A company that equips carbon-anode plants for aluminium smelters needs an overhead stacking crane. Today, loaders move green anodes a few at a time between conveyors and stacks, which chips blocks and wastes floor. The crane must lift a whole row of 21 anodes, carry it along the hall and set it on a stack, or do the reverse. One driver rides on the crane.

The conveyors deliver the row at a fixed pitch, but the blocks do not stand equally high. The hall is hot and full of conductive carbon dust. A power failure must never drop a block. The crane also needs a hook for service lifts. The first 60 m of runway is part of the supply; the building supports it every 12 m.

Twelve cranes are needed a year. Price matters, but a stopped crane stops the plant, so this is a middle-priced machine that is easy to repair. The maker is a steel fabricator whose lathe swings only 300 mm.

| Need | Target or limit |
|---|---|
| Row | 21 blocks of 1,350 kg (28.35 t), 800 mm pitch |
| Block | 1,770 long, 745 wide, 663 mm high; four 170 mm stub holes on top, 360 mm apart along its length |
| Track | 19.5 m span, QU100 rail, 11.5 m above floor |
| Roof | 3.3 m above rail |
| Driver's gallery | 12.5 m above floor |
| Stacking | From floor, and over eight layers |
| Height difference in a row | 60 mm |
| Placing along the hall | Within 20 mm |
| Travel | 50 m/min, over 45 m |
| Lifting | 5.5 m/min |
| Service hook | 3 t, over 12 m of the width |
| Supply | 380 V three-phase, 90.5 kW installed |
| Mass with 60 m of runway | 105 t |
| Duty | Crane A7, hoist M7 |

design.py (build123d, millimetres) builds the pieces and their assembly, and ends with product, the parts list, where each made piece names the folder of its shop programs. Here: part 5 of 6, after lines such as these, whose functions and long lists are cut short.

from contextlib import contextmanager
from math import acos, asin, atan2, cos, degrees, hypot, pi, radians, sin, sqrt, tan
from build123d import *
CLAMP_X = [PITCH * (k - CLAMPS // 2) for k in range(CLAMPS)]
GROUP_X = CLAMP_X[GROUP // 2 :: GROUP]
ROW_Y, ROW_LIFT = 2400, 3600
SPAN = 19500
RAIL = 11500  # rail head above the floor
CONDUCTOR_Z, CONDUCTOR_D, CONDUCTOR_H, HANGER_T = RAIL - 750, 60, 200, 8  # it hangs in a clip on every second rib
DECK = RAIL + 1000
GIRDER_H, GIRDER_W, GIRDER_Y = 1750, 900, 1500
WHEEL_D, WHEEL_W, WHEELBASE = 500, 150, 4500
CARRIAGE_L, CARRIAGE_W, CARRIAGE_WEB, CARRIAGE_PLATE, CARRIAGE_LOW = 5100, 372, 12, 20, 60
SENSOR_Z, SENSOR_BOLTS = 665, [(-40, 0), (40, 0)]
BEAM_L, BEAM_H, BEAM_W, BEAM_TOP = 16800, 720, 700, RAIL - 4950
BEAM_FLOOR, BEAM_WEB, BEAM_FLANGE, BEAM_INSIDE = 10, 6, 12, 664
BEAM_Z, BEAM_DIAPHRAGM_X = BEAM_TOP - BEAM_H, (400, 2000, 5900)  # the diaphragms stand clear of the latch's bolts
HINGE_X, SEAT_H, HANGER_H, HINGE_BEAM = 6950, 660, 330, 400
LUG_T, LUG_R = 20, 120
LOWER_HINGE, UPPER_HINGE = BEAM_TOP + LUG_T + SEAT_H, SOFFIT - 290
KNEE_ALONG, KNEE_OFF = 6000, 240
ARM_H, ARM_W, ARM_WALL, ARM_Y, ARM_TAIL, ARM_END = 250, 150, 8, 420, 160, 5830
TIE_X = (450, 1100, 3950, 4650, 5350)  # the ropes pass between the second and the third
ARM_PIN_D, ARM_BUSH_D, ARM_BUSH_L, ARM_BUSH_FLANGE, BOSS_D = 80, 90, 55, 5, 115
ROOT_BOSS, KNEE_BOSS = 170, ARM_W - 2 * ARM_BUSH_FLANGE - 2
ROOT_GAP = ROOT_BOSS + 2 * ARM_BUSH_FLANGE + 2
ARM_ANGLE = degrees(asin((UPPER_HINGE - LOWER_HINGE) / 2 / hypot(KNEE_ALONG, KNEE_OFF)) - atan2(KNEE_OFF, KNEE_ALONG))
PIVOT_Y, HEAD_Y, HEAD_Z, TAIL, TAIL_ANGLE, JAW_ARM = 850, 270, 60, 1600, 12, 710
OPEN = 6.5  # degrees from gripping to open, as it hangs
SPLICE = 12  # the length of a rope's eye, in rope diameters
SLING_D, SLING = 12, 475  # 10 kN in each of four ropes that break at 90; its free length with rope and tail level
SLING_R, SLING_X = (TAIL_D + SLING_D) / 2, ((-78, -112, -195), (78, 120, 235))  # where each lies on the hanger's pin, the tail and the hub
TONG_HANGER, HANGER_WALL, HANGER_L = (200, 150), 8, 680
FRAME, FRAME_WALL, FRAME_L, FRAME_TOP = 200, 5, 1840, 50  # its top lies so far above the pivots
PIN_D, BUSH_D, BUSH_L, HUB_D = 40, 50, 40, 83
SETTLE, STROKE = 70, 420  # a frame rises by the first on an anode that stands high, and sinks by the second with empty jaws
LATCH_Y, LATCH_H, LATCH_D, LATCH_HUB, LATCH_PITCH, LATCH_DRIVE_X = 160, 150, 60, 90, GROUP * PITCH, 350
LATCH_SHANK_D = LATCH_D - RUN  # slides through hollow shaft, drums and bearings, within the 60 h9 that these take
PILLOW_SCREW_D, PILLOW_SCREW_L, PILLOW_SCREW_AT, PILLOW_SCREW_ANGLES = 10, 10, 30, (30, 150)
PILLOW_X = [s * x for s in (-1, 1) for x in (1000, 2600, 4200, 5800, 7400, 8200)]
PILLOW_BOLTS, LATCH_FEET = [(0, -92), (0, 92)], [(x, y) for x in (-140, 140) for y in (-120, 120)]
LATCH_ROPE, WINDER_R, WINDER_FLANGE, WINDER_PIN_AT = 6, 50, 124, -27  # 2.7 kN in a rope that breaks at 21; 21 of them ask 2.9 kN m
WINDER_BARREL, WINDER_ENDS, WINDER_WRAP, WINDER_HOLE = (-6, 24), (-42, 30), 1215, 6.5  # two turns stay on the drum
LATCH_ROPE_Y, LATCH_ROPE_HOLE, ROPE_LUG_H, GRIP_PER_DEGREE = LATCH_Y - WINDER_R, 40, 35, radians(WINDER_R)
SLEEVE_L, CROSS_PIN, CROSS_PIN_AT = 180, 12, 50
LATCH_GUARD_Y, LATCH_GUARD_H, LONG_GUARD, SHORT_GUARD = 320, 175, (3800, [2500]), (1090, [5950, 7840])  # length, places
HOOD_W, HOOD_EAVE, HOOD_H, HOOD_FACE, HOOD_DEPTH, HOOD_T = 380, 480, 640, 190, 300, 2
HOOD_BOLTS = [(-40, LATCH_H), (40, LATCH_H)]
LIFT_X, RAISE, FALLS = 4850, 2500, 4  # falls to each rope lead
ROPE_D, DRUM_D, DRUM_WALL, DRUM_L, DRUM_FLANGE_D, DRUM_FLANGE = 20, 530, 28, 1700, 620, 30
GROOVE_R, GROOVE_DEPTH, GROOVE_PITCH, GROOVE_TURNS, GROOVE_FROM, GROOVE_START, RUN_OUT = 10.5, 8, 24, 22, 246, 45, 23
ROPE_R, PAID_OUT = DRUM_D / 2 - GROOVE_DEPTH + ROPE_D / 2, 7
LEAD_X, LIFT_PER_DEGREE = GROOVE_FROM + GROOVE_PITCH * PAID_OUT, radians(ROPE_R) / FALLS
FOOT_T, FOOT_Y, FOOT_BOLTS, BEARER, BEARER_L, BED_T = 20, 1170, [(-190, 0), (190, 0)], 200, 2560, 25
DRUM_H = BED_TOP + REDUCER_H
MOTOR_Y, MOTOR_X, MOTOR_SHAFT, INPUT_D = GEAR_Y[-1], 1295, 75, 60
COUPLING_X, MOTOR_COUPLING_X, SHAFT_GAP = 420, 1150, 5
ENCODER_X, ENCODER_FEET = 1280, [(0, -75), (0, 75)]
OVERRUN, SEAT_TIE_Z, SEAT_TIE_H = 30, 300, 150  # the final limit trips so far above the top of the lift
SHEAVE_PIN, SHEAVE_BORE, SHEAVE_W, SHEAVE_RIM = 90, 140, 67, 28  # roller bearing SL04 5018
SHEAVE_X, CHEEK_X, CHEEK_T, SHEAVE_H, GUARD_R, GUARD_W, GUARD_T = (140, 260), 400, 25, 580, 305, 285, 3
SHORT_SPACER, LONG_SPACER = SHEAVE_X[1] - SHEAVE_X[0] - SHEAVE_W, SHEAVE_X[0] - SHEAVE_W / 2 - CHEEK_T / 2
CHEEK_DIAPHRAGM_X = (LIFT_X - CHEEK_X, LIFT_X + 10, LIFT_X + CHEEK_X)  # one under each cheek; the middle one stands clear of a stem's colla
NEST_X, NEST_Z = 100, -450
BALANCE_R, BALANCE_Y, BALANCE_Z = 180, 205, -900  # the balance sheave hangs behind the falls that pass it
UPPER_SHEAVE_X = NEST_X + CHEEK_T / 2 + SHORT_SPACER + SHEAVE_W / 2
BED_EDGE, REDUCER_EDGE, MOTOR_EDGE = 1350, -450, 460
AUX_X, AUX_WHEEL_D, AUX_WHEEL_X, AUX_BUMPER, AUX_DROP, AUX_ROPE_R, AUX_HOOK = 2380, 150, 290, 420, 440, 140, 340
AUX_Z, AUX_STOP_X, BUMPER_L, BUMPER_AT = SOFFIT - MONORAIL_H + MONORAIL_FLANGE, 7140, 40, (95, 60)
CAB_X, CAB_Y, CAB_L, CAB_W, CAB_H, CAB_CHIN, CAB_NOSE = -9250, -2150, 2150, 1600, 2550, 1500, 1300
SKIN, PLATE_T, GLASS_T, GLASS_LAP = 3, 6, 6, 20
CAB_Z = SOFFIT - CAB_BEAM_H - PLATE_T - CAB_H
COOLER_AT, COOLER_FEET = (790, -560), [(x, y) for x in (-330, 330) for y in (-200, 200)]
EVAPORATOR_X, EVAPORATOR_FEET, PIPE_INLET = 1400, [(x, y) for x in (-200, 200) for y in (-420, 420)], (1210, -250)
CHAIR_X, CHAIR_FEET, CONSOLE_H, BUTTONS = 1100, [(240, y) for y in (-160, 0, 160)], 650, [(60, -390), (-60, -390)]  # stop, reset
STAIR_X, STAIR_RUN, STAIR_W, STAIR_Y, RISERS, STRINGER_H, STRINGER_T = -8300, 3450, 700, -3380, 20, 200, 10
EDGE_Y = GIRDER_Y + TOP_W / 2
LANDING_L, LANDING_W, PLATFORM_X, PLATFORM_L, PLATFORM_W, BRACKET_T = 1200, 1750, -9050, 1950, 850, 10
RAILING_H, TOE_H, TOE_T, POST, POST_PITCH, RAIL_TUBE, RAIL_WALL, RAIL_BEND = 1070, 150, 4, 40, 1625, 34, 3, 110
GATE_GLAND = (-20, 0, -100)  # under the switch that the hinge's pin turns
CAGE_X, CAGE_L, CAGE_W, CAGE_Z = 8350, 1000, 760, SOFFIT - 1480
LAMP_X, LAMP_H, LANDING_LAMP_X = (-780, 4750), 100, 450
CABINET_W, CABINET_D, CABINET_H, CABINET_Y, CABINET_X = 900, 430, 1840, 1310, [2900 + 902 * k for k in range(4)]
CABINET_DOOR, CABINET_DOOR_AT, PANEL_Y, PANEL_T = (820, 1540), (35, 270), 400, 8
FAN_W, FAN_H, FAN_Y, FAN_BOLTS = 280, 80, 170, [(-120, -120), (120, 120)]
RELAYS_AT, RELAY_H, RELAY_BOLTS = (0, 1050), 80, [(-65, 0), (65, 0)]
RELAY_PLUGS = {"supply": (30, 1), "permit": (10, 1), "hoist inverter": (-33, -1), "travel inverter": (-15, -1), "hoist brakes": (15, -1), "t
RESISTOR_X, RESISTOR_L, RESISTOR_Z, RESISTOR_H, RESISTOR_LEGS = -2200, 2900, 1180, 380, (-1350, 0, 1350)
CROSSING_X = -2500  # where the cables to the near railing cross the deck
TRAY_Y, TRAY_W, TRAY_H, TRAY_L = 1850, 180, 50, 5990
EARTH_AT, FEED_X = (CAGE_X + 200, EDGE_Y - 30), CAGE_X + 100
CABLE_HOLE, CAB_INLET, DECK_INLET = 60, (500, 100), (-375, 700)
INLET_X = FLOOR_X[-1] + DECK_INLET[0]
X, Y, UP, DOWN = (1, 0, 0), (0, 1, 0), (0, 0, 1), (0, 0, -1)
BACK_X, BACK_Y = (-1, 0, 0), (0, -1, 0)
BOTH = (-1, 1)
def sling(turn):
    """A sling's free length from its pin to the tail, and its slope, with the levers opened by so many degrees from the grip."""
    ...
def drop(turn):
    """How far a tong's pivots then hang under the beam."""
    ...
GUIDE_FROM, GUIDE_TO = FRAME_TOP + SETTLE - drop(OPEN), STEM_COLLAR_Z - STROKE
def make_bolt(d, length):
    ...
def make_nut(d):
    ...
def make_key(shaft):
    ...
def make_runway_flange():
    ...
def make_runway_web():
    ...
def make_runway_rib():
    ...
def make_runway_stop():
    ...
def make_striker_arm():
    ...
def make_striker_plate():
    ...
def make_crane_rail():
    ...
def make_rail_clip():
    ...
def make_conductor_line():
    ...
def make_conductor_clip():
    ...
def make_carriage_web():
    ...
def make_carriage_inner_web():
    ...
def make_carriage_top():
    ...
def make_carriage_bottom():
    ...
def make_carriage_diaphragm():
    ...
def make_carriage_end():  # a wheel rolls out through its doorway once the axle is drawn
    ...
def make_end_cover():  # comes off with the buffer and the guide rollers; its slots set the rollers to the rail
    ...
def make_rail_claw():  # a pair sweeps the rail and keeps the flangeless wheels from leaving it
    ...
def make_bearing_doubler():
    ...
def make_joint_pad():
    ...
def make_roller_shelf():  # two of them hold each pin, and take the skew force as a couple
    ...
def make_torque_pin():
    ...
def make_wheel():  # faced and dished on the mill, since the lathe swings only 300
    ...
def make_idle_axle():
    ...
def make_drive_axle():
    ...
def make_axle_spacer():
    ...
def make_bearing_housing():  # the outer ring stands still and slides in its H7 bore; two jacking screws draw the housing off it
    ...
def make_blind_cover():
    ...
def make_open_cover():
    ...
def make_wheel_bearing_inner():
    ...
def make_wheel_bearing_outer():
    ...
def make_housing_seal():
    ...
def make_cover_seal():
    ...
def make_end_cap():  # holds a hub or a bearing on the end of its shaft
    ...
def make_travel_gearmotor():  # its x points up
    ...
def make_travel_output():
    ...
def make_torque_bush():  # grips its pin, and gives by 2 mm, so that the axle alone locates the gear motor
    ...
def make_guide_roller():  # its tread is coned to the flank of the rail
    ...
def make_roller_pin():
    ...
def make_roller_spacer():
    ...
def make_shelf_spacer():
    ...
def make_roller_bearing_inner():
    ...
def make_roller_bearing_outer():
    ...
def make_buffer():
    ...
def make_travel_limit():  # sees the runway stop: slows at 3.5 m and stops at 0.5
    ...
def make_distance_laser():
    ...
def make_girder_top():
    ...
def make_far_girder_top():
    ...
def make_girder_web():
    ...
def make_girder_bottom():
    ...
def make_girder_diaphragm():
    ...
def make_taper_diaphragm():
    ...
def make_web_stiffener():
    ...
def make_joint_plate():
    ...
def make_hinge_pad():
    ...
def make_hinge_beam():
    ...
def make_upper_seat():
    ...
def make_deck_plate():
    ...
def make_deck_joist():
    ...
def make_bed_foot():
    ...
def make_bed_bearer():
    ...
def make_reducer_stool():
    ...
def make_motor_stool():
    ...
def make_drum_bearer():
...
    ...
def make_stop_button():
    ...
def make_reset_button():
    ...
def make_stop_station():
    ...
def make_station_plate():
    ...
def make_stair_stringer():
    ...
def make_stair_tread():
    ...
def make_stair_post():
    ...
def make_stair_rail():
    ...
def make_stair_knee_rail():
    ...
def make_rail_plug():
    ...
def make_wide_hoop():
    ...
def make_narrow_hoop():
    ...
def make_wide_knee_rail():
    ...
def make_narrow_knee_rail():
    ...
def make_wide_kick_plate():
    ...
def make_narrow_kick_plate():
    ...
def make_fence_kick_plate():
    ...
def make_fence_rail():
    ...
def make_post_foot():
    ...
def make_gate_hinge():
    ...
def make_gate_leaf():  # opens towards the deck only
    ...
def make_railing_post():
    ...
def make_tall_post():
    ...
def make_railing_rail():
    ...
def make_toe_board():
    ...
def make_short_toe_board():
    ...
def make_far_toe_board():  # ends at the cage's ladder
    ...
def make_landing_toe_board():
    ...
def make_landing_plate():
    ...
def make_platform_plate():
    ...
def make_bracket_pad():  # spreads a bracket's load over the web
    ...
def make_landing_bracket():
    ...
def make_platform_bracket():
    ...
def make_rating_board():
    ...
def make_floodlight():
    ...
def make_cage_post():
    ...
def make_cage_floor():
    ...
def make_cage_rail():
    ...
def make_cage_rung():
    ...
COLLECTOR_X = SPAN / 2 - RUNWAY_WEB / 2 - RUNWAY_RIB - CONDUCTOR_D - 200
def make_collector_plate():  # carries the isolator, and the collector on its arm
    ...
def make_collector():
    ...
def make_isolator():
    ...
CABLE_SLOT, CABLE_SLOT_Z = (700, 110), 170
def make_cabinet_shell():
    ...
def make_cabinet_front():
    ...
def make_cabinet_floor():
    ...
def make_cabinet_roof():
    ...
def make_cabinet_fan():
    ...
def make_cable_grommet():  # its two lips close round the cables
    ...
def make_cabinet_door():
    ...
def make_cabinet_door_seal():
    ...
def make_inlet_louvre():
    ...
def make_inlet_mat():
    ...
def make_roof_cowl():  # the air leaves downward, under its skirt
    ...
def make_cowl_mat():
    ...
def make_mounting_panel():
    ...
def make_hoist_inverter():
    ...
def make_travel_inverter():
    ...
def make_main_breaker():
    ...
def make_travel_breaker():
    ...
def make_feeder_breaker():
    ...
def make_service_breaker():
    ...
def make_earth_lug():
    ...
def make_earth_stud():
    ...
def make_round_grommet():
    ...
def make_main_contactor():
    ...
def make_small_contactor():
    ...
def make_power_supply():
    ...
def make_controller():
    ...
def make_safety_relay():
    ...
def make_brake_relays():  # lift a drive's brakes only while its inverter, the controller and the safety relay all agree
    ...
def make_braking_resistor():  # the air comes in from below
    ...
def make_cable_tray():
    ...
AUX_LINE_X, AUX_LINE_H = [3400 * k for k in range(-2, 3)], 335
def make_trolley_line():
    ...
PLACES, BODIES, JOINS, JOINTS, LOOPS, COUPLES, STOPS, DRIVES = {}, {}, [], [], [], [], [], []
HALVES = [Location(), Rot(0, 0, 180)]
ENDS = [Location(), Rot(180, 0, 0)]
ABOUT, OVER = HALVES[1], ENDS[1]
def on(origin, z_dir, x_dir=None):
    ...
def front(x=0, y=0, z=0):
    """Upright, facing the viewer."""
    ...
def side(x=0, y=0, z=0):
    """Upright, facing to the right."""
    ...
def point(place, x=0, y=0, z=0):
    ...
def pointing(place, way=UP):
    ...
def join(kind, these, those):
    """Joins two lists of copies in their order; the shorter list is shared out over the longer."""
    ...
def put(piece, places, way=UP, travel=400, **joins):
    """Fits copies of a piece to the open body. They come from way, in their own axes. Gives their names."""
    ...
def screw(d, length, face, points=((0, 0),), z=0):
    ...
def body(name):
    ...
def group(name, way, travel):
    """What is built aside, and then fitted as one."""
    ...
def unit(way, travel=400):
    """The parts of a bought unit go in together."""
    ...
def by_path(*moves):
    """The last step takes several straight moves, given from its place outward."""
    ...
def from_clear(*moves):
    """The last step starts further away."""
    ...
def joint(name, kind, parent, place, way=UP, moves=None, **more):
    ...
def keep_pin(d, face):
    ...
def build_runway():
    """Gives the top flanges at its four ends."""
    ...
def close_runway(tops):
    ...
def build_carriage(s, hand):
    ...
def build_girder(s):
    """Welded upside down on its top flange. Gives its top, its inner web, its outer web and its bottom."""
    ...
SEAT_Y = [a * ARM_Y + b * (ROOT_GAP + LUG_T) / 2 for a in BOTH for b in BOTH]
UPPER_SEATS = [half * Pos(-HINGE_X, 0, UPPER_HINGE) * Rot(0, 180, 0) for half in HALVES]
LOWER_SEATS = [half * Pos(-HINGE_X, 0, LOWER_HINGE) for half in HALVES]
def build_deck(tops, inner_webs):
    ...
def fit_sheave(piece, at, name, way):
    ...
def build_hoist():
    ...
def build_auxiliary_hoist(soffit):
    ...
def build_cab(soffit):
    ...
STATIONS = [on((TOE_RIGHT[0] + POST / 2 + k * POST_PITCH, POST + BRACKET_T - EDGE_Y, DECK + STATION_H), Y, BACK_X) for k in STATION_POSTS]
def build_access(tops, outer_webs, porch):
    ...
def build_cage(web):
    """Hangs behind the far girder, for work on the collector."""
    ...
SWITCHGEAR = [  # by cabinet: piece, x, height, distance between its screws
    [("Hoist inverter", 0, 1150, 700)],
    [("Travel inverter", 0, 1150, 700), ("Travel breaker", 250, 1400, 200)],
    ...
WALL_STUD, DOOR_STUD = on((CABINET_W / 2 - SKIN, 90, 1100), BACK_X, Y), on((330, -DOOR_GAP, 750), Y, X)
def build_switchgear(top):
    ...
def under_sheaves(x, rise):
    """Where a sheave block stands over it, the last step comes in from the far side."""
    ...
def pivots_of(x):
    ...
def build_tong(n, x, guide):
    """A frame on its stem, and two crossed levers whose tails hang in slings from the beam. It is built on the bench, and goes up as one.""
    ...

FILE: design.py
def build_beam():
    """Welded upside down on its top flange, so that the diaphragms' seams to flange and webs are laid before the bottom closes the box."""
    at = Pos(0, 0, BEAM_Z)
    flange = put("Latch flange", at * ABOUT * Pos(0, 0, BEAM_H - BEAM_FLANGE))
    put("Beam diaphragm", [at * side(s * x) for s in BOTH for x in (*BEAM_DIAPHRAGM_X, *CHEEK_DIAPHRAGM_X, HINGE_X)], BACK_Y, weld=flange)
    webs = put("Beam web", [at * half * front(0, -(BEAM_INSIDE + BEAM_WEB) / 2) for half in HALVES], weld=flange)
    for half in HALVES:
        put("Beam end", at * half * side(BEAM_L / 2 - 15), weld=webs)
    with group("beam bottom", DOWN, 400):
        bottom = put("Beam bottom", at)
        hangers = put("Tong hanger", [at * front(x, 0, -TONG_HANGER[1] / 2) for x in CLAMP_X], BACK_Y, weld=bottom)
        guides = put("Stem guide", [at * Pos(x, 0) for x in CLAMP_X], weld=hangers)
    join("weld", webs, bottom)
    for piece, (_, places) in (("Long latch guard", LONG_GUARD), ("Short latch guard", SHORT_GUARD)):
        put(piece, [front(s * x, -LATCH_GUARD_Y, BEAM_TOP) for s in BOTH for x in places], Y, weld=flange)
    for s, seat in zip(BOTH, LOWER_SEATS):
        sides = [Pos(s * HINGE_X, 0, BEAM_TOP) * half for half in HALVES[::-1]]
        saddles = put("Seat saddle", sides, weld=flange)
        put("Gusset", [place * on((e * 200, BEAM_INSIDE / 2 + BEAM_WEB, 0), BACK_X, Y) for place in sides for e in BOTH], X, weld=saddles)
        seats = put("Lower seat", [seat * front(0, y) for y in SEAT_Y], Y, weld=saddles[::-s])
        put("Seat tie", seat * front(z=-SEAT_TIE_Z), X, 500, weld=seats[1:3])
        cheeks = [put("Block cheek", side(s * LIFT_X + k * CHEEK_X, 0, BEAM_TOP), Y, weld=flange)[0] for k in (-1, 0, 1)]
        for e in BOTH:
            put("Sheave guard", side(s * LIFT_X + e * (CHEEK_X - (CHEEK_T + GUARD_W) / 2), 0, BEAM_TOP + SHEAVE_H), Y, 700, weld=[cheeks[1 + e]])
    for end, z in zip(ENDS, (GUIDE_TO, GUIDE_FROM)):
        put("Guide bush", [at * Pos(x, 0, z) * end for x in CLAMP_X], travel=60, press=guides)
    build_latch()
    for k, (x, guide) in enumerate(zip(CLAMP_X, guides)):
        build_tong(k + 1, x, guide)
    for s, hand in zip(BOTH, ("left", "right")):
        axle = side(s * LIFT_X, 0, BEAM_TOP + SHEAVE_H)
        for k, e in enumerate(BOTH):
            for x, which in zip(SHEAVE_X, ("inner", "outer")):
                fit_sheave("Rope sheave", axle * Pos(0, 0, e * x), f"{hand} {which} sheave {k + 1}", UP)
            put("Short spacer", axle * Pos(0, 0, e * CHEEK_X / 2), Y)
            put("Long spacer", [axle * Pos(0, 0, e * CHEEK_X / 2 + a * (CHEEK_X - CHEEK_T - LONG_SPACER) / 2) for a in BOTH], Y)
        face = Pos(axle.position) * HALVES[s < 0] * side(CHEEK_X + CHEEK_T / 2)
        put("Block axle", face, travel=900)
        keep_pin(SHEAVE_PIN, face)


LATCH_AT = Pos(0, 0, BEAM_TOP) * ABOUT * Pos(0, LATCH_Y)
LATCH_AXIS = LATCH_AT * side(z=LATCH_H)


def cross_pin(x, through):
    with body("latch"):
        put("Spring pin", LATCH_AT * front(x, 0, LATCH_H), travel=110, press=through)


def fit_latch_shaft(middle, output=()):
    """One length, with its pillow blocks and its seven drums. It slides in freely; then the shrink disc is drawn up on its degreased seat, and the bearings are locked."""
    pillows, drums, way = [x for x in PILLOW_X if abs(x - middle) < LATCH_PITCH / 2], {}, (0, 0, -1 if middle < 0 else 1)
    for x in pillows:
        with unit(UP):
            put("Pillow block", LATCH_AT * Pos(x, 0))
            with body("latch"):
                put("Pillow ring", LATCH_AXIS * Pos(0, 0, x))
        screw(12, 30, LATCH_AT * Pos(x, 0), PILLOW_BOLTS, 18)
    with body("latch"):
        for x in (x for x in CLAMP_X if abs(x - middle) < LATCH_PITCH / 2):
            drums[x] = put("Latch drum", LATCH_AXIS * Pos(0, 0, x), Y)
            under_sheaves(-x, 5)
        sleeve = put("Shaft sleeve", LATCH_AXIS * Pos(0, 0, middle / 2), way, 100) if middle else []
        shaft = put("Latch shaft", LATCH_AXIS * Pos(0, 0, middle), way, LATCH_PITCH)
        if output:
            join("clamp", output, shaft)
        put("Pillow screw", [LATCH_AXIS * Pos(0, 0, x) * hole.offset(LATCH_SHANK_D / 2 + PILLOW_SCREW_L).location for x in pillows for hole in PILLOW_SCREWS], travel=20)
    for x, drum in drums.items():
        cross_pin(x + WINDER_PIN_AT, drum + shaft)
    return sleeve + shaft


def build_latch():
    drive = LATCH_AT * Pos(LATCH_DRIVE_X, 0)
    with unit(UP):
        case = put("Latch gearmotor", drive)
        with body("latch"):
            output = put("Latch output", LATCH_AXIS * Pos(0, 0, LATCH_DRIVE_X))
    screw(12, 30, drive, LATCH_FEET, 18)
    from_clear([0, 0, 600])
    driven = fit_latch_shaft(0, output)
    for s in BOTH:
        sleeve, shaft = fit_latch_shaft(s * LATCH_PITCH)
        cross_pin(s * (LATCH_PITCH / 2 - CROSS_PIN_AT), [sleeve, *driven])
        cross_pin(s * (LATCH_PITCH / 2 + CROSS_PIN_AT), [sleeve, shaft])
    with body("latch"):
        for x in CLAMP_X:
            put("Rope stop", LATCH_AXIS * Pos(WINDER_R + 1, 0, WINDER_ENDS[1] - x), Y)
            if abs(abs(x) - LIFT_X) < CHEEK_X:
                by_path([-90, 0, 0], [0, 0, 50], [0, BEAM_W, 0])
    face = drive * ABOUT * front(0, -HOOD_FACE)
    with group("latch hood", pointing(face), 400):
        put("Latch hood", face * Pos(0, 0, -HOOD_DEPTH / 2), DOWN, weld=put("Hood front", face))
    screw(8, 16, face, HOOD_BOLTS, HOOD_T)
    joint("latch", "hinge", "beam", LATCH_AXIS, range=[-SETTLE / GRIP_PER_DEGREE, STROKE / GRIP_PER_DEGREE])
    DRIVES.append({"joint": "latch", "by": case + output, "rated": 3450, "peak": 5500, "speed": 62, "brake": True})


def bush_boss(boss, at, length):
    put("Arm bush", [at * end * Pos(0, 0, length / 2) for end in ENDS], travel=80, press=boss)


def build_guide_frame(at, name, way):
    """Its x runs to the knee and its z into the V. One link ends in a fork and one in a tongue, so that all four frames are alike."""
    knee = at * Pos(KNEE_ALONG, 0, KNEE_OFF)
    with body(name), group("guide frame", way, 1400):
        links = put("Arm link", [at * side(0, s * ARM_Y) for s in BOTH])
        for x in TIE_X:
            put("Arm tie", at * front(x), Y, weld=links)
        put("Arm cap", [at * side(ARM_END, s * ARM_Y) for s in BOTH], weld=links)
        put("Arm cap", [at * side(-ARM_TAIL, s * ARM_Y) * OVER for s in BOTH], weld=links)
        bosses = [put("Root boss", at * front(0, s * ARM_Y), (0, 0, -s), weld=[link]) for s, link in zip(BOTH, links)]
        put("Knee fork", [knee * front(0, ARM_Y + s * (ARM_W + LUG_T) / 2) for s in BOTH], X, weld=links[1:])
        eye_boss = put("Knee boss", knee * front(0, -ARM_Y), weld=put("Knee tongue", knee * front(0, -ARM_Y), X, weld=links[:1]))
        bush_boss(eye_boss, knee * front(0, -ARM_Y), KNEE_BOSS)
        for s, root_boss in zip(BOTH, bosses):
            bush_boss(root_boss, at * front(0, s * ARM_Y), ROOT_BOSS)
    return knee


def grease_pin(piece, face):
    with group("hinge pin", pointing(face), 300):
        put(piece, face)
        put("Grease nipple", face * Pos(0, 0, 30), travel=20)
    from_clear([0, 0, -500])
    keep_pin(ARM_PIN_D, face)


def build_arm(half, hand, upper_seat, lower_seat):
    upper, lower = f"{hand} upper frame", f"{hand} lower frame"
    knees = {}
    for name, at, seat, holder, way in (
        (lower, half * Pos(-HINGE_X, 0, LOWER_HINGE) * Rot(0, -ARM_ANGLE, 0), lower_seat, "beam", UP),
        (upper, half * Pos(-HINGE_X, 0, UPPER_HINGE) * Rot(0, ARM_ANGLE, 0) * OVER, upper_seat, "bridge", pointing(half, X)),
    ):
        knees[name] = build_guide_frame(at, name, way)
        if name == upper:
            from_clear([0, 0, -50], [0, -5000, 0])
        with body(holder):
            for turn in HALVES:
                grease_pin("Root pin", seat * turn * front(0, -ARM_Y - ROOT_GAP / 2 - LUG_T))
    for name, knee in knees.items():
        with body(name):
            grease_pin("Knee pin", knee * ABOUT * front(0, -ARM_Y - ARM_W / 2 - LUG_T))
    joint(f"{hand} upper hinge", "hinge", "bridge", upper_seat, Y, upper)
    joint(f"{hand} knee", "hinge", upper, knees[upper], Y, lower)
    LOOPS.append({"between": [lower, "beam"], "at": point(lower_seat), "axis": Y})


def build_crane():
    runway = build_runway()
    with body("bridge"):
        build_carriage(-1, "left")
        build_carriage(1, "right")
    close_runway(runway)
    with body("bridge"):
        tops, inner_webs, outer_webs, bottoms = (near + far for near, far in zip(build_girder(-1), build_girder(1)))
        build_deck(tops, inner_webs)
        build_hoist()
        build_access(tops, outer_webs, build_cab(bottoms[:1]))
        build_auxiliary_hoist(bottoms[1:])
        build_cage(outer_webs[1:])
        build_switchgear(tops[1:])
    with body("beam"), group("clamp beam", DOWN, 2000):
        build_beam()
    for parts in zip(HALVES, ("left", "right"), UPPER_SEATS, LOWER_SEATS):
        build_arm(*parts)
    for k, x in enumerate(GROUP_X):
        with body(f"anodes {k + 1}"):
            put("Anode group", Pos(x, ROW_Y))
        joint(f"anodes {k + 1}", "slide", "runway", Pos(x, ROW_Y), range=[0, ROW_LIFT], loose=True)  # single blocks that the jaws lift by friction


def copies(name, piece):
    return [place * piece for place in PLACES[name]]


# ---------------------------------------------------------------- ropes and cables


def wrap(name, axis, start, end, radius=ROPE_R, pitch=0):
    """Points round a sheave or along a drum's groove, from one angle to another; the last lies at z = 0."""
    way = (0, 1 if end > start else -1, 0)
    turns = [(axis * Rot(0, 0, a), pitch * (end - a) / 360) for a in range(start, end + way[1], 45 * way[1])]
    return [[name, point(turn, radius, 0, z), pointing(turn, way)] for turn, z in turns]


def hoist_rope(x, s):
    """Half a rope: from its clamps along the drum, round three sheaves, to the top of the balance sheave."""
    lower = side(x, 0, BEAM_TOP + SHEAVE_H)
    return [
        *wrap("bridge", side(x + s * LEAD_X, 0, DECK + DRUM_H), 180 - 360 * (GROOVE_TURNS - PAID_OUT), 180, ROPE_R, s * GROOVE_PITCH),
        *wrap("beam", lower * Pos(0, 0, s * SHEAVE_X[1]), 180, 360),
        *wrap("bridge", side(x + s * UPPER_SHEAVE_X, 0, DECK + NEST_Z), 0, 180),
        *wrap("beam", lower * Pos(0, 0, s * SHEAVE_X[0]), 180, 360),
        *wrap("bridge", front(x, BALANCE_Y, DECK + BALANCE_Z), 90 - 90 * s, 90, BALANCE_R),
    ]


def ropes():
    drum = side(AUX_X, GIRDER_Y, AUX_Z - AUX_DROP)
    falls = [*wrap("trolley", drum, 90, 180, AUX_ROPE_R), *wrap("hook", drum * Pos(0, -AUX_HOOK), 180, 360, AUX_ROPE_R), ["trolley", point(drum, AUX_ROPE_R, -100), UP]]
    return [{"d": 13, "finish": "dark grey steel", "through": falls}, *({"d": ROPE_D, "finish": "dark grey steel", "through": hoist_rope(a * LIFT_X, b)} for a in BOTH for b in BOTH)]


def spliced_eye(name, at, d, rope=SLING_D):
    """From a rope's end round a pin, hub or lug, and out along x."""
    return [[name, point(at, SPLICE * rope, rope), pointing(at, BACK_X)], *wrap(name, at, 90, 270, (d + rope) / 2)[::2], [name, point(at, SPLICE * rope), pointing(at, X)]]


def backwards(points):
    return [[name, place, [-v for v in way]] for name, place, way in points[::-1]]


def latch_ropes():
    """From the stop behind a drum's flange, round the drum, and down through the beam to the lug on a tong's frame."""
    cables = []
    for n, x in enumerate(CLAMP_X, 1):
        drum, lug = LATCH_AXIS * Pos(0, 0, -x), on((x, -LATCH_ROPE_Y, BEAM_Z - drop(OPEN) + FRAME_TOP + ROPE_LUG_H + 17), Y, UP)
        end = [["latch", point(drum, WINDER_R + 1, 0, z), pointing(drum, DOWN)] for z in (WINDER_ENDS[1] + 20, WINDER_BARREL[1])]
        bend = wrap("latch", drum * Pos(0, 0, WINDER_BARREL[1] - LATCH_ROPE / 2), 15, 60, WINDER_R + 1)
        turns = wrap("beam", drum, 180 - WINDER_WRAP, 180, WINDER_R, LATCH_ROPE)[1::2]
        cables.append({"d": LATCH_ROPE, "finish": "blackened steel", "through": end + bend + turns + backwards(spliced_eye(f"tong frame {n}", lug, 21, LATCH_ROPE))})
    return cables


def tong_slings():
    """Two wire ropes to each lever: from a pin in the hanger round the tail, and back to an eye on the lever's own hub."""
    slings, slope = [], degrees(sling(OPEN)[1])
    for n, x in enumerate(CLAMP_X, 1):
        for half, pivot, hand in zip(HALVES, pivots_of(x), ("far", "near")):
            for on_pin, on_tail, on_hub in SLING_X:
                pin = Pos(x, 0, BEAM_Z) * half * side(on_pin, -HEAD_Y, -HEAD_Z) * Rot(0, 0, 180 + slope)
                tail, hub = pivot * side(on_tail, *TAIL_AT), pivot * side(on_hub) * Rot(0, 0, 180 - TAIL_ANGLE)
                first, last = 90 + slope - OPEN, 270 - TAIL_ANGLE + degrees(SLING_R / TAIL)
                turns = [tail * Rot(0, 0, first + (last - first) * k / 3) for k in range(4)]
                bight = [[f"{hand} lever {n}", point(turn, SLING_R), pointing(turn, Y)] for turn in turns]
                anchor = backwards(spliced_eye(f"tong frame {n}", hub, HUB_D))
                slings.append({"d": SLING_D, "finish": "blackened steel", "through": spliced_eye("beam", pin, PIN_D) + bight + anchor})
    return slings


def run(d, corners, name="bridge"):
    """Straight runs between corners, with bends of four diameters' radius."""
    at = [Vector(corner) for corner in corners]
    ways = [(b - a).normalized() for a, b in zip(at, at[1:])]
    stops = [(at[0], ways[0])]
    for corner, before, after in zip(at[1:], ways, ways[1:]):
        lead = 4 * d * tan(radians(before.get_angle(after)) / 2)
        stops += [(corner - before * lead, before), (corner + after * lead, after)] if lead > 1 else [(corner, after)]
    return [[name, point(Pos(place)), point(Pos(way))] for place, way in stops + [(at[-1], ways[-1])]]


def cable(d, corners, onward=()):
    return {"d": d, "finish": "black rubber", "through": [*run(d, corners), *onward]}


def terminal(cabinet, device, across=0, end=-1):
    """A point on the lower (-1) or upper (1) face of a device in a cabinet."""
    _, x, height, fixing = SWITCHGEAR[cabinet][device]
    return Vector(CABINET_X[cabinet] + x + across, CABINET_Y + PANEL_Y - 60, DECK + PLATE_T + height + end * (fixing / 2 - 20))


def to_tray(d, start, lane):
    """From a terminal down in front of the devices, and through the slot in the cabinet's back to a lane over the tray."""
    duct, slot = CABINET_Y + 200, DECK + PLATE_T + CABLE_SLOT_Z
    return [start, start - (0, 0, 3 * d), (start.X, duct, start.Z - 3 * d - 140), (start.X, duct, slot), (start.X, TRAY_Y + lane, slot)]


def along_tray(d, start, lane, x):
    """The same, on along the tray's floor, and up out of it at x."""
    way, y, low = (1 if x > start.X else -1), TRAY_Y + lane, DECK + SKIN + d / 2 + 1
    first = to_tray(d, start, lane)
    dip = [(start.X + way * 450, y, low), (x - way * 450, y, low)] if abs(x - start.X) > 1100 else []
    return [*first, *dip, (x, y, first[-1][2])]


def over_deck(d, start, lane, x, y):
    """The same, and across the deck to y."""
    first, low = along_tray(d, start, lane, x), DECK + TOE_T + d / 2 + 1
    return [*first, (x, TRAY_Y - 450, low), (x, y, low)]


def between_cabinets(d, start, lane, end):
    return cable(d, along_tray(d, start, lane, end.X)[:-1] + to_tray(d, end, lane)[::-1])


def jumper(d, start, end, rise):
    level = (max if rise > 0 else min)(start.Z, end.Z) + rise
    return cable(d, [start, (start.X, start.Y, level), (end.X, end.Y, level), end])


def down_lead(start, end, first):
    """A control lead to a lower place in the same cabinet; it turns aside so far under its start."""
    return cable(8, [start, start - (0, 0, first), (end.X, end.Y, start.Z - first), end])


def plug(name):
    x, edge = RELAY_PLUGS[name]
    return Vector(CABINET_X[2] + RELAYS_AT[0] + x, CABINET_Y + PANEL_Y - 20, DECK + PLATE_T + RELAYS_AT[1] + edge * RELAY_H / 2)


def through_deck(d, start, lane, shift, back=0):
    x, y = INLET_X + shift, DECK_INLET[1] + back
    return [*over_deck(d, start, lane, x, y + 200), (x, y, DECK + 70), (x, y, UPPER_HINGE + HANGER_H - 35)]


def beam_cable(d, start, lane, shift, end):
    """Down the right arm, with a loop through each hinge's axis, along the beam through the cheeks of the sheave block, and over to the latch drive."""
    out, flank, y, z = DECK_INLET[1], ARM_Y + ARM_W / 2 + d / 2 + 1, LATCH_Y + shift, BEAM_TOP + d / 2 + 1
    upper = Pos(HINGE_X, 0, UPPER_HINGE) * Rot(0, 180 - ARM_ANGLE, 0)
    lower = Pos(HINGE_X, 0, LOWER_HINGE) * Rot(0, 180 + ARM_ANGLE, 0)
    clipped = [(350, flank + 60, shift), (550, flank, shift), (KNEE_ALONG - 800, flank, shift), (KNEE_ALONG - 600, flank + 60, shift)]
    down = HINGE_X - 400 + shift
    return cable(d, through_deck(d, start, lane, shift), [
        ["bridge", point(upper, y=out + shift), BACK_X],
        *run(d, [point(upper, *corner) for corner in clipped], "right upper frame"),
        ["right upper frame", point(upper, KNEE_ALONG, out + shift, KNEE_OFF), DOWN],
        *run(d, [point(lower, *corner) for corner in clipped[::-1]], "right lower frame"),
        ["beam", point(lower, y=out + shift), DOWN],
        *run(d, [(down, out - 100, z + 100), (down, BEAM_W / 2, z), (down, y, z), (end[0] + 200, y, z), (end[0] + 80, *end[1:]), end], "beam"),
    ])


def supply_cables():
    box, feed = Vector(FEED_X, EDGE_Y + 230, CONDUCTOR_Z), along_tray(32, terminal(3, 0, 25), 65, FEED_X)
    tap, feeder = terminal(3, 1, -68), terminal(3, 4, -20, 1)
    between = (tap.X + feeder.X) / 2
    return [
        cable(32, [(COLLECTOR_X, EDGE_Y + 90, box.Z), (COLLECTOR_X, box.Y, box.Z), (CAGE_X + 410, box.Y, box.Z)]),
        cable(32, [*feed, (FEED_X, box.Y, feed[-1][2] + 80), box + (0, 0, 380)]),
        jumper(32, terminal(3, 0, 25, 1), terminal(3, 1, -25, 1), 160),
        between_cabinets(30, terminal(3, 1, -45), 65, terminal(0, 0, 120)),
        between_cabinets(20, terminal(3, 1, -10), 35, terminal(1, 1)),
        jumper(20, terminal(1, 1, 20, 1), terminal(1, 0, 90, 1), 110),
        cable(12, [terminal(3, 0, -30), terminal(3, 3, -30, 1)]),
        cable(12, [tap, tap - (0, 0, 60), (between, tap.Y, tap.Z - 60), (between, tap.Y, feeder.Z + 60), feeder + (0, 0, 60), feeder]),
        cable(12, [terminal(3, 4, -20), terminal(3, 2, -20, 1)]),
        between_cabinets(14, terminal(3, 4, 32), 15, terminal(2, 4, 25)),
        *(jumper(12, terminal(n, a, 25, 1), terminal(n, b, -25, 1), 70) for n, a, b in ((2, 2, 3), (2, 3, 4), (3, 2, 5))),
        between_cabinets(10, terminal(3, 3, -40), 0, terminal(2, 1, -30)),
        jumper(8, terminal(2, 1, 20, 1), terminal(2, 0, -100, 1), 60),
        jumper(8, terminal(2, 1, 0, 1), terminal(2, 5, 0, 1), 100),
    ]


def control_cables():
    return [
        between_cabinets(8, terminal(2, 0, -120), -15, terminal(0, 0, 70)),  # set points
        between_cabinets(8, terminal(2, 0, -108), -25, terminal(1, 0, 55)),
        down_lead(terminal(2, 0, 96), terminal(2, 4, 10, 1), 380),  # coils of the latch's contactor
        between_cabinets(8, terminal(2, 0, 120), -15, terminal(3, 2, -25)),  # of the auxiliary hoist's
        between_cabinets(8, terminal(2, 0, 108), -5, terminal(3, 5, 15)),  # of the trolley's
        cable(8, [terminal(2, 0, 10), terminal(2, 0, 10) - (0, 0, 60), plug("permit") + (0, 0, 70), plug("permit")]),
        between_cabinets(8, plug("hoist inverter"), -45, terminal(0, 0, 50)),
        between_cabinets(8, plug("travel inverter"), -55, terminal(1, 0, 75)),
        down_lead(plug("hoist brakes"), terminal(2, 2, -10, 1), 110),
        down_lead(plug("travel brakes"), terminal(2, 3, -38, 1), 130),
    ]


def stop_cables():
    leads = (terminal(2, 5, across) for across in (-45, -35, 0, 10, 40, 50, 60))
    (x, y), reset, z = (CHAIR_X + BUTTONS[0][0], BUTTONS[0][1]), CHAIR_X + BUTTONS[1][0], CONSOLE_H + 10
    limit = through_deck(8, next(leads), -45, -2, 14)
    cables = [
        cable(8, [*limit, (limit[-1][0], 0, limit[-1][2]), (HINGE_X + 25, 0, limit[-1][2])]),
        cab_cable(8, next(leads), -35, -15, [(x, -520, 5), (x, -520, z), (x, y - 15, z)]),
        cable(6, [Vector(CAB_X + end, CAB_Y + y, CAB_Z + z) for end in (x - 15, reset + 15)]),
        between_cabinets(8, next(leads), -25, terminal(3, 1, 50)),
        between_cabinets(8, next(leads), -65, terminal(0, 0, 30)),  # safe torque off
        between_cabinets(8, next(leads), -75, terminal(1, 0, 35)),
        down_lead(terminal(2, 5, -60), plug("supply"), 130),
        jumper(8, terminal(2, 5, -40, 1), terminal(2, 0, 100, 1), 60),
    ]
    for k, face in enumerate(STATIONS):
        first = over_deck(8, next(leads), 10 + 10 * k, CROSSING_X + 40 + 12 * k, 120 - EDGE_Y + 12 * k)
        (_, y, low), gland = first[-1], Vector(point(face, 0, -25, 45))
        cables.append(cable(8, [*first, (gland.X, y, low), (gland.X, y, gland.Z - 200), gland - (0, 0, 80), gland]))
    return cables


def gate_cables():
    """From the safety relay to each gate, and up beside its post."""
    boarding, ladder = (Vector(point(hinge, *GATE_GLAND)) for hinge in PLACES["Gate hinge"])
    near = over_deck(8, terminal(2, 5, -25), -55, boarding.X + POST, boarding.Y)
    far = along_tray(8, terminal(2, 5, -15), 75, ladder.X)
    return [
        cable(8, [*near, boarding - (0, 0, 300), boarding]),
        cable(8, [*far, ladder - (0, 0, 150), ladder]),
    ]


def down_to_cab(d, start, lane, shift):
    x, y = CAB_X + CAB_INLET[0] + shift, CAB_Y + CAB_INLET[1]
    return [*over_deck(d, start, lane, x, y + 200), (x, y, DECK + 70)]


def cab_cable(d, start, lane, shift, tail):
    """Through the roof, down the back wall and along the floor."""
    (x, y), wall, floor = CAB_INLET, SKIN + d / 2 + 1, tail[0]
    inside = [(x + shift, y, CAB_H - 80), (wall, floor[1], CAB_H - 80), (wall, *floor[1:]), *tail]
    return cable(d, down_to_cab(d, start, lane, shift) + [Vector(CAB_X, CAB_Y, CAB_Z) + corner for corner in inside])


def drive_cables():
    axis, box, slot, cables = DECK + DRUM_H, MOTOR_X + 400, DECK + PLATE_T + CABLE_SLOT_Z, []
    cables.append(cable(30, [*over_deck(30, terminal(0, 0, -120), 65, box, MOTOR_EDGE - 20), (box, MOTOR_EDGE - 20, axis), (box, MOTOR_Y - 290, axis + 315), (box, MOTOR_Y - 130, axis + 315)]))
    for start, lane, x in zip((terminal(1, 0, -90), terminal(0, 0, 0), terminal(0, 0, -60)), (-5, 15, 35), (RESISTOR_X + leg for leg in RESISTOR_LEGS)):
        cables.append(cable(18, [*along_tray(18, start, lane, x), (x, TRAY_Y + lane, DECK + RESISTOR_Z + 80), (x, CABINET_Y + CABINET_D - 10, DECK + RESISTOR_Z + 80)]))
    for s in BOTH:
        x = s * (COUPLING_X + 255)
        cables.append(cable(12, [*over_deck(12, terminal(2, 2, 15 + s * 10), -30 + s * 7, x, MOTOR_Y - 500), (x, MOTOR_Y - 500, axis + 55), (s * (COUPLING_X + 85), MOTOR_Y - 500, axis + 55)]))
        for d, start, lane, y in ((18, terminal(1, 0, s * 20 - 20), -50, WHEELBASE / 2 + 30), (10, terminal(2, 3, s * 8 - 5), -66, WHEELBASE / 2 - 30)):
            x = s * (SPAN / 2 - 900 - 2 * lane)
            cables.append(cable(d, [*along_tray(d, start, lane, x), (x, y, slot), (x, y, RAIL + 860), (s * (SPAN / 2 - 660), y, RAIL + 860)]))
    for k, (d, start) in enumerate(((14, terminal(3, 2, 15)), (10, terminal(3, 5, 33)))):  # auxiliary hoist, trolley
        x, z = 100 - AUX_STOP_X - 20 * k, AUX_Z + AUX_LINE_H - 45 - 20 * k
        cables.append(cable(d, [*along_tray(d, start, 76 - 35 * k, x), (x, EDGE_Y + 70, slot), (x, EDGE_Y + 70, z), (x, GIRDER_Y + 30, z), (200 - AUX_STOP_X, GIRDER_Y + 30, z)]))
    collector = [Vector(AUX_X, GIRDER_Y + 200, AUX_Z) + (x, 0, z) for x, z in ((30, 280), (120, 280), (120, 160 - AUX_DROP))]
    cables.append({"d": 16, "finish": "black rubber", "through": run(16, collector, "trolley")})
    return cables + [beam_cable(14, terminal(2, 4, -15), 35, 10, (180 - LATCH_DRIVE_X, 495 - LATCH_Y, BEAM_TOP + 135))]


def sensor_cables():
    inputs, axis, cables = (terminal(2, 0, across) for across in (-96, -84, -72, -60, -48, 48, 60, 72, 84)), DECK + DRUM_H, []
    x = MOTOR_X + 1100
    cables.append(cable(10, [*over_deck(10, next(inputs), -78, x, MOTOR_Y), (x, MOTOR_Y, axis - 60)]))
    cables.append(cab_cable(12, next(inputs), 50, 0, [(CHAIR_X - 400, 0, 7), (CHAIR_X - 300, 0, 60), (CHAIR_X - 80, 0, 60)]))
    for s, e, top, lane in ((-1, -1, 25, 60), (-1, 1, 50, 75), (1, 1, 25, 75)):  # limit switch, laser, limit switch
        x, y, low = s * SPAN / 2, e * (CARRIAGE_L / 2 + 65), DECK + SKIN + 6
        cables.append(cable(10, [*along_tray(10, next(inputs), lane, x)[:-2], (x, TRAY_Y + lane, low), (x, y, low), (x, y, RAIL + SENSOR_Z + top)]))
    for s in BOTH:  # load pins
        x, y, z = s * LIFT_X, BEARER_L / 2 + 12, DECK + BALANCE_Z
        first = over_deck(8, next(inputs), -78, s * (LIFT_X + 1350), y)
        cables.append(cable(8, [*first, (x, y, first[-1][2]), (x, y, DECK + 100), (x, 80, DECK + 100), (x, 80, z), (x, BALANCE_Y - SHEAVE_W / 2 - LUG_T - 20, z)]))
    x = LIFT_X + ENCODER_X
    cables.append(cable(10, [*over_deck(10, next(inputs), -35, x, 160), (x, 160, axis), (x, 55, axis)]))
    return cables + [beam_cable(10, next(inputs), 5, -12, (170 - LATCH_DRIVE_X, 205 - LATCH_Y, BEAM_TOP + 160))]  # the latch's end switches


def fan_lead(x, s):
    """From one side of a cabinet's fan, down and out to the tray."""
    y, high, low = CABINET_Y + 200, DECK + PLATE_T + CABINET_H - FAN_H / 2, DECK + PLATE_T + CABLE_SLOT_Z
    return [(x + s * FAN_W / 2, y, high), (x + s * 195, y, high), (x + s * 195, y, low), (x + s * 195, TRAY_Y - 60, low)]

def earth_wires():
    x, y, z = point(Pos(*EARTH_AT, DECK), 40, 0, 40)
    wires = [run(14, [(x, EDGE_Y + 230, CONDUCTOR_Z + 380), (x, EDGE_Y + 230, z + 180), (x, y, z + 180), (x, y, z)])]
    for k, x in enumerate(CABINET_X):
        wall, door = (Pos(x, CABINET_Y, DECK + PLATE_T) * stud for stud in (WALL_STUD, DOOR_STUD))
        wires.append([["bridge", point(wall, z=20), BACK_X], ["bridge", point(Pos(-60, 90, 150) * door), DOWN], [f"cabinet door {k + 1}", point(door, z=20), BACK_Y]])
    return [{"d": 6 if k else 14, "finish": "#7fa22e plastic", "through": wire} for k, wire in enumerate(wires)]


def service_cables():
    first = down_to_cab(12, terminal(3, 3, -22), 62, 15)
    x, y, z = *first[-1][:2], CAB_Z + CAB_H + 300
    cables = [cable(12, [*first, (x, y, z), (x, CAB_Y + COOLER_AT[1] + 170, z)])]
    start, x = terminal(3, 3, 45), CABINET_X[-1]
    top = Vector(fan_lead(x, 1)[0])
    cables.append(cable(7, [start, start - (0, 0, 60), (x + 380, start.Y, start.Z - 60), (x + 380, top.Y, top.Z), top]))
    cables += [cable(7, fan_lead(a, 1) + fan_lead(b, -1)[::-1]) for a, b in zip(CABINET_X, CABINET_X[1:])]
    lamps = [(STAIR_X + STAIR_RUN + LANDING_LAMP_X, -EDGE_Y - LANDING_W), *((x, -EDGE_Y) for x in LAMP_X)]
    for k, (x, edge) in enumerate(lamps):
        first = over_deck(8, terminal(3, 3, 8 * k - 11), 8 * k - 18, CROSSING_X + 12 * k, 80 - EDGE_Y + 12 * k)
        y, low, high = *first[-1][1:], DECK + TOE_H + 50
        out = [(x, edge + 60, low), (x, edge + 60, high)] if edge < -EDGE_Y else [(x, y, high)]
        cables.append(cable(8, [*first, (x, y, low), *out, (x, edge - 124, high), (x, edge - 124, DECK + LAMP_H - 25)]))
    return cables


def cooler_lines():
    """Between the air conditioner's two units: suction pipe, liquid pipe, condensate hose and the fan's cable."""
    x, y, roof = CAB_X + PIPE_INLET[0], CAB_Y + PIPE_INLET[1], CAB_Z + CAB_H
    corners = [Vector(x, CAB_Y + COOLER_AT[1] + 170, roof + 150), Vector(x, y, roof + 150), Vector(x, y, roof - 40)]
    return [cable(d, [corner + (shift, 0, 0) for corner in corners]) for d, shift in ((16, -15), (10, -1), (8, 9), (8, 18))]

if __name__ == "__main__":
    build_crane()
    assembly = Compound(children=[
        *copies("Runway flange", make_runway_flange()),  # Runway flange
        *copies("Runway web", make_runway_web()),  # Runway web
        *copies("Runway rib", make_runway_rib()),  # Runway rib
        *copies("Runway top", make_runway_flange()),  # Runway top
        *copies("Crane rail", make_crane_rail()),  # Crane rail
        *copies("Rail clip", make_rail_clip()),  # Rail clip
        *copies("Bolt M20x60", make_bolt(20, 60)),  # Bolt M20x60
        *copies("Conductor line", make_conductor_line()),  # Conductor line
        *copies("Conductor clip", make_conductor_clip()),  # Conductor clip
        *copies("Carriage top", make_carriage_top()),  # Carriage top
        *copies("Carriage diaphragm", make_carriage_diaphragm()),  # Carriage diaphragm
        *copies("Carriage inner web", make_carriage_inner_web()),  # Carriage inner web
        *copies("Carriage web", make_carriage_web()),  # Carriage web
        *copies("Carriage bottom", make_carriage_bottom()),  # Carriage bottom
        *copies("Carriage end", make_carriage_end()),  # Carriage end
        *copies("Bearing doubler", make_bearing_doubler()),  # Bearing doubler
        *copies("Joint pad", make_joint_pad()),  # Joint pad
        *copies("Torque pin", make_torque_pin()),  # Torque pin
        *copies("Wheel", make_wheel()),  # Wheel
        *copies("Idle axle", make_idle_axle()),  # Idle axle
        *copies("Key 28x16", make_key(110)),  # Key 28x16
        *copies("Axle spacer", make_axle_spacer()),  # Axle spacer
        *copies("Bearing housing", make_bearing_housing()),  # Bearing housing
        *copies("Housing seal", make_housing_seal()),  # Housing seal
        *copies("Grease nipple", make_grease_nipple()),  # Grease nipple
        *copies("Wheel bearing outer", make_wheel_bearing_outer()),  # Wheel bearing outer
        *copies("Wheel bearing inner", make_wheel_bearing_inner()),  # Wheel bearing inner
        *copies("Blind cover", make_blind_cover()),  # Blind cover
        *copies("Bolt M16x60", make_bolt(16, 60)),  # Bolt M16x60
        *copies("Drive axle", make_drive_axle()),  # Drive axle
        *copies("Key 22x14", make_key(80)),  # Key 22x14
        *copies("Open cover", make_open_cover()),  # Open cover
        *copies("Cover seal", make_cover_seal()),  # Cover seal
        *copies("Travel gearmotor", make_travel_gearmotor()),  # Travel gearmotor
        *copies("Torque bush", make_torque_bush()),  # Torque bush
        *copies("Travel output", make_travel_output()),  # Travel output
        *copies("End cap", make_end_cap()),  # End cap
        *copies("Bolt M20x45", make_bolt(20, 45)),  # Bolt M20x45
        *copies("End cover", make_end_cover()),  # End cover
        *copies("Roller shelf", make_roller_shelf()),  # Roller shelf
        *copies("Shelf spacer", make_shelf_spacer()),  # Shelf spacer
        *copies("Guide roller", make_guide_roller()),  # Guide roller
        *copies("Roller bearing inner", make_roller_bearing_inner()),  # Roller bearing inner
        *copies("Roller bearing outer", make_roller_bearing_outer()),  # Roller bearing outer
        *copies("Roller pin", make_roller_pin()),  # Roller pin
        *copies("Roller spacer", make_roller_spacer()),  # Roller spacer
        *copies("Buffer", make_buffer()),  # Buffer
        *copies("Bolt M16x30", make_bolt(16, 30)),  # Bolt M16x30
        *copies("Distance laser", make_distance_laser()),  # Distance laser
        *copies("Bolt M8x20", make_bolt(8, 20)),  # Bolt M8x20
        *copies("Travel limit", make_travel_limit()),  # Travel limit
        *copies("Rail claw", make_rail_claw()),  # Rail claw
        *copies("Bolt M16x40", make_bolt(16, 40)),  # Bolt M16x40
        *copies("Runway stop", make_runway_stop()),  # Runway stop
        *copies("Striker arm", make_striker_arm()),  # Striker arm
        *copies("Striker plate", make_striker_plate()),  # Striker plate
        *copies("Girder top", make_girder_top()),  # Girder top
        *copies("Girder diaphragm", make_girder_diaphragm()),  # Girder diaphragm
        *copies("Taper diaphragm", make_taper_diaphragm()),  # Taper diaphragm
        *copies("Girder web", make_girder_web()),  # Girder web
        *copies("Web stiffener", make_web_stiffener()),  # Web stiffener
        *copies("Girder bottom", make_girder_bottom()),  # Girder bottom
        *copies("Joint plate", make_joint_plate()),  # Joint plate
        *copies("Bolt M24x60", make_bolt(24, 60)),  # Bolt M24x60
        *copies("Bolt M20x35", make_bolt(20, 35)),  # Bolt M20x35
        *copies("Far girder top", make_far_girder_top()),  # Far girder top
        *copies("Hinge pad", make_hinge_pad()),  # Hinge pad
        *copies("Hinge beam", make_hinge_beam()),  # Hinge beam
        *copies("Upper seat", make_upper_seat()),  # Upper seat
        *copies("Final limit", make_final_limit()),  # Final limit
        *copies("Deck plate", make_deck_plate()),  # Deck plate
        *copies("Deck joist", make_deck_joist()),  # Deck joist
        *copies("Round grommet", make_round_grommet()),  # Round grommet
        *copies("Bed foot", make_bed_foot()),  # Bed foot
        *copies("Bed bearer", make_bed_bearer()),  # Bed bearer
        *copies("Reducer stool", make_reducer_stool()),  # Reducer stool
        *copies("Motor stool", make_motor_stool()),  # Motor stool
        *copies("Bed plate", make_bed_plate()),  # Bed plate
        *copies("Bed riser", make_bed_riser()),  # Bed riser
        *copies("Bolt M12x35", make_bolt(12, 35)),  # Bolt M12x35
        *copies("Reducer sump", make_reducer_sump()),  # Reducer sump
        *copies("Reducer lid", make_reducer_lid()),  # Reducer lid
        *copies("Reducer output", make_reducer_output()),  # Reducer output
        *copies("Reducer third shaft", make_reducer_third_shaft()),  # Reducer third shaft
        *copies("Reducer second shaft", make_reducer_second_shaft()),  # Reducer second shaft
        *copies("Reducer input", make_reducer_input()),  # Reducer input
        *copies("Bolt M24x50", make_bolt(24, 50)),  # Bolt M24x50
        *copies("Brake wheel", make_brake_wheel()),  # Brake wheel
        *copies("Shoe brake", make_shoe_brake()),  # Shoe brake
        *copies("Floating shaft", make_floating_shaft()),  # Floating shaft
        *copies("Key 18x11", make_key(60)),  # Key 18x11
        *copies("Motor coupling", make_motor_coupling()),  # Motor coupling
        *copies("Hoist motor", make_hoist_motor()),  # Hoist motor
        *copies("Motor encoder", make_motor_encoder()),  # Motor encoder
        *copies("Hoist rotor", make_hoist_rotor()),  # Hoist rotor
        *copies("Nest web", make_nest_web()),  # Nest web
        *copies("Balance hanger", make_balance_hanger()),  # Balance hanger
        *copies("Long keeper rod", make_long_keeper_rod()),  # Long keeper rod
        *copies("Short keeper rod", make_short_keeper_rod()),  # Short keeper rod
        *copies("Balance sheave", make_balance_sheave()),  # Balance sheave
        *copies("Sheave bearing inner", make_sheave_bearing_inner()),  # Sheave bearing inner
        *copies("Sheave bearing outer", make_sheave_bearing_outer()),  # Sheave bearing outer
        *copies("Sheave circlip", make_sheave_circlip()),  # Sheave circlip
        *copies("Load pin", make_load_pin()),  # Load pin
        *copies("Nest axle", make_nest_axle()),  # Nest axle
        *copies("Short spacer", make_short_spacer()),  # Short spacer
        *copies("Rope sheave", make_rope_sheave()),  # Rope sheave
        *copies("Gear coupling", make_gear_coupling()),  # Gear coupling
        *copies("Line tube", make_line_tube()),  # Line tube
        *copies("Line stub", make_line_stub()),  # Line stub
        *copies("Drum shell", make_drum_shell()),  # Drum shell
        *copies("Drum flange", make_drum_flange()),  # Drum flange
        *copies("Drum hub", make_drum_hub()),  # Drum hub
        *copies("Drum shaft", make_drum_shaft()),  # Drum shaft
        *copies("Rope clamp", make_rope_clamp()),  # Rope clamp
        *copies("Drum pedestal", make_drum_pedestal()),  # Drum pedestal
        *copies("Pedestal ring", make_pedestal_ring()),  # Pedestal ring
        *copies("Drum bearer", make_drum_bearer()),  # Drum bearer
        *copies("Pedestal stool", make_pedestal_stool()),  # Pedestal stool
        *copies("Pedestal pad", make_pedestal_pad()),  # Pedestal pad
        *copies("Bolt M24x70", make_bolt(24, 70)),  # Bolt M24x70
        *copies("Encoder shelf", make_encoder_shelf()),  # Encoder shelf
        *copies("Rope keeper", make_rope_keeper()),  # Rope keeper
        *copies("Well plate", make_well_plate()),  # Well plate
        *copies("Bolt M12x20", make_bolt(12, 20)),  # Bolt M12x20
        *copies("Encoder pin", make_encoder_pin()),  # Encoder pin
        *copies("Encoder coupling", make_encoder_coupling()),  # Encoder coupling
        *copies("Drum encoder", make_drum_encoder()),  # Drum encoder
        *copies("Drum encoder shaft", make_drum_encoder_shaft()),  # Drum encoder shaft
        *copies("Bolt M8x16", make_bolt(8, 16)),  # Bolt M8x16
        *copies("Set screw", make_set_screw()),  # Set screw
        *copies("Brake guard", make_brake_guard()),  # Brake guard
        *copies("Motor guard", make_motor_guard()),  # Motor guard
        *copies("Coupling guard", make_coupling_guard()),  # Coupling guard
        *copies("Nut M12", make_nut(12)),  # Nut M12
        *copies("Cab hanger", make_cab_hanger()),  # Cab hanger
        *copies("Cab beam", make_cab_beam()),  # Cab beam
        *copies("Cab floor", make_cab_floor()),  # Cab floor
        *copies("Cab joist", make_cab_joist()),  # Cab joist
        *copies("Cab door wall", make_cab_door_wall()),  # Cab door wall
        *copies("Cab side wall", make_cab_side_wall()),  # Cab side wall
        *copies("Cab back", make_cab_back()),  # Cab back
        *copies("Cab front", make_cab_front()),  # Cab front
        *copies("Cab chin", make_cab_chin()),  # Cab chin
        *copies("Window bar", make_window_bar()),  # Window bar
        *copies("Cab roof", make_cab_roof()),  # Cab roof
        *copies("Evaporator", make_evaporator()),  # Evaporator
        *copies("Bolt M6x16", make_bolt(6, 16)),  # Bolt M6x16
        *copies("Cab plate", make_cab_plate()),  # Cab plate
        *copies("Control chair", make_control_chair()),  # Control chair
        *copies("Stop button", make_stop_button()),  # Stop button
        *copies("Reset button", make_reset_button()),  # Reset button
        *copies("Cab door seal", make_cab_door_seal()),  # Cab door seal
        *copies("Cab door", make_cab_door()),  # Cab door
        *copies("Hinge post", make_hinge_post()),  # Hinge post
        *copies("Hinge leaf", make_hinge_leaf()),  # Hinge leaf
        *copies("Door handle", make_door_handle()),  # Door handle
        *copies("Door cam", make_door_cam()),  # Door cam
        *copies("Bolt M6x12", make_bolt(6, 12)),  # Bolt M6x12
        *copies("Front pane", make_front_pane()),  # Front pane
        *copies("Pane clip", make_pane_clip()),  # Pane clip
        *copies("Bolt M6x20", make_bolt(6, 20)),  # Bolt M6x20
        *copies("Nut M6", make_nut(6)),  # Nut M6
        *copies("Side pane", make_side_pane()),  # Side pane
        *copies("Air conditioner", make_air_conditioner()),  # Air conditioner
        *copies("Cooler grille", make_cooler_grille()),  # Cooler grille
        *copies("Nut M20", make_nut(20)),  # Nut M20
        *copies("Bracket pad", make_bracket_pad()),  # Bracket pad
        *copies("Landing bracket", make_landing_bracket()),  # Landing bracket
        *copies("Landing plate", make_landing_plate()),  # Landing plate
        *copies("Platform bracket", make_platform_bracket()),  # Platform bracket
        *copies("Platform plate", make_platform_plate()),  # Platform plate
        *copies("Stair stringer", make_stair_stringer()),  # Stair stringer
        *copies("Stair tread", make_stair_tread()),  # Stair tread
        *copies("Stair post", make_stair_post()),  # Stair post
        *copies("Stair rail", make_stair_rail()),  # Stair rail
        *copies("Rail plug", make_rail_plug()),  # Rail plug
        *copies("Stair knee rail", make_stair_knee_rail()),  # Stair knee rail
        *copies("Porch hoop", make_narrow_hoop()),  # Porch hoop
        *copies("Porch knee rail", make_narrow_knee_rail()),  # Porch knee rail
        *copies("Narrow kick plate", make_narrow_kick_plate()),  # Narrow kick plate
        *copies("Wide hoop", make_wide_hoop()),  # Wide hoop
        *copies("Wide knee rail", make_wide_knee_rail()),  # Wide knee rail
        *copies("Wide kick plate", make_wide_kick_plate()),  # Wide kick plate
        *copies("Narrow hoop", make_narrow_hoop()),  # Narrow hoop
        *copies("Narrow knee rail", make_narrow_knee_rail()),  # Narrow knee rail
        *copies("Short toe board", make_short_toe_board()),  # Short toe board
        *copies("Toe board", make_toe_board()),  # Toe board
        *copies("Tall post", make_tall_post()),  # Tall post
        *copies("Railing post", make_railing_post()),  # Railing post
        *copies("Railing rail", make_railing_rail()),  # Railing rail
        *copies("Far toe board", make_far_toe_board()),  # Far toe board
        *copies("Fence rail", make_fence_rail()),  # Fence rail
        *copies("Post foot", make_post_foot()),  # Post foot
        *copies("Fence kick plate", make_fence_kick_plate()),  # Fence kick plate
        *copies("Gate hinge", make_gate_hinge()),  # Gate hinge
        *copies("Gate leaf", make_gate_leaf()),  # Gate leaf
        *copies("Station plate", make_station_plate()),  # Station plate
        *copies("Stop station", make_stop_station()),  # Stop station
        *copies("Landing toe board", make_landing_toe_board()),  # Landing toe board
        *copies("Rating board", make_rating_board()),  # Rating board
        *copies("Floodlight", make_floodlight()),  # Floodlight
        *copies("Bolt M12x25", make_bolt(12, 25)),  # Bolt M12x25
        *copies("Monorail web", make_monorail_web()),  # Monorail web
        *copies("Monorail flange", make_monorail_flange()),  # Monorail flange
        *copies("Trolley line", make_trolley_line()),  # Trolley line
        *copies("Auxiliary hoist", make_auxiliary_hoist()),  # Auxiliary hoist
        *copies("Trolley wheel", make_trolley_wheel()),  # Trolley wheel
        *copies("Auxiliary drum", make_auxiliary_drum()),  # Auxiliary drum
        *copies("Monorail stop", make_monorail_stop()),  # Monorail stop
        *copies("Trolley bumper", make_trolley_bumper()),  # Trolley bumper
        *copies("Hook block", make_hook_block()),  # Hook block
        *copies("Cage floor", make_cage_floor()),  # Cage floor
        *copies("Cage post", make_cage_post()),  # Cage post
        *copies("Cage rung", make_cage_rung()),  # Cage rung
        *copies("Cage rail", make_cage_rail()),  # Cage rail
        *copies("Collector plate", make_collector_plate()),  # Collector plate
        *copies("Isolator", make_isolator()),  # Isolator
        *copies("Collector", make_collector()),  # Collector
        *copies("Earth lug", make_earth_lug()),  # Earth lug
        *copies("Cable tray", make_cable_tray()),  # Cable tray
        *copies("Cabinet floor", make_cabinet_floor()),  # Cabinet floor
        *copies("Cabinet shell", make_cabinet_shell()),  # Cabinet shell
        *copies("Mounting panel", make_mounting_panel()),  # Mounting panel
        *copies("Earth stud", make_earth_stud()),  # Earth stud
        *copies("Cabinet front", make_cabinet_front()),  # Cabinet front
        *copies("Cabinet roof", make_cabinet_roof()),  # Cabinet roof
        *copies("Cabinet fan", make_cabinet_fan()),  # Cabinet fan
        *copies("Roof cowl", make_roof_cowl()),  # Roof cowl
        *copies("Cowl mat", make_cowl_mat()),  # Cowl mat
        *copies("Cable grommet", make_cable_grommet()),  # Cable grommet
        *copies("Hoist inverter", make_hoist_inverter()),  # Hoist inverter
        *copies("Cabinet door seal", make_cabinet_door_seal()),  # Cabinet door seal
        *copies("Cabinet door", make_cabinet_door()),  # Cabinet door
        *copies("Inlet louvre", make_inlet_louvre()),  # Inlet louvre
        *copies("Inlet mat", make_inlet_mat()),  # Inlet mat
        *copies("Travel inverter", make_travel_inverter()),  # Travel inverter
        *copies("Travel breaker", make_travel_breaker()),  # Travel breaker
        *copies("Controller", make_controller()),  # Controller
        *copies("Power supply", make_power_supply()),  # Power supply
        *copies("Small contactor", make_small_contactor()),  # Small contactor
        *copies("Safety relay", make_safety_relay()),  # Safety relay
        *copies("Brake relays", make_brake_relays()),  # Brake relays
        *copies("Main breaker", make_main_breaker()),  # Main breaker
        *copies("Main contactor", make_main_contactor()),  # Main contactor
        *copies("Service breaker", make_service_breaker()),  # Service breaker
        *copies("Feeder breaker", make_feeder_breaker()),  # Feeder breaker
        *copies("Braking resistor", make_braking_resistor()),  # Braking resistor
        *copies("Beam bottom", make_beam_bottom()),  # Beam bottom
        *copies("Stem guide", make_stem_guide()),  # Stem guide
        *copies("Tong hanger", make_tong_hanger()),  # Tong hanger
        *copies("Beam diaphragm", make_beam_diaphragm()),  # Beam diaphragm
        *copies("Beam web", make_beam_web()),  # Beam web
        *copies("Beam end", make_beam_end()),  # Beam end
        *copies("Latch flange", make_latch_flange()),  # Latch flange
        *copies("Long latch guard", make_long_latch_guard()),  # Long latch guard
        *copies("Short latch guard", make_short_latch_guard()),  # Short latch guard
        *copies("Seat saddle", make_seat_saddle()),  # Seat saddle
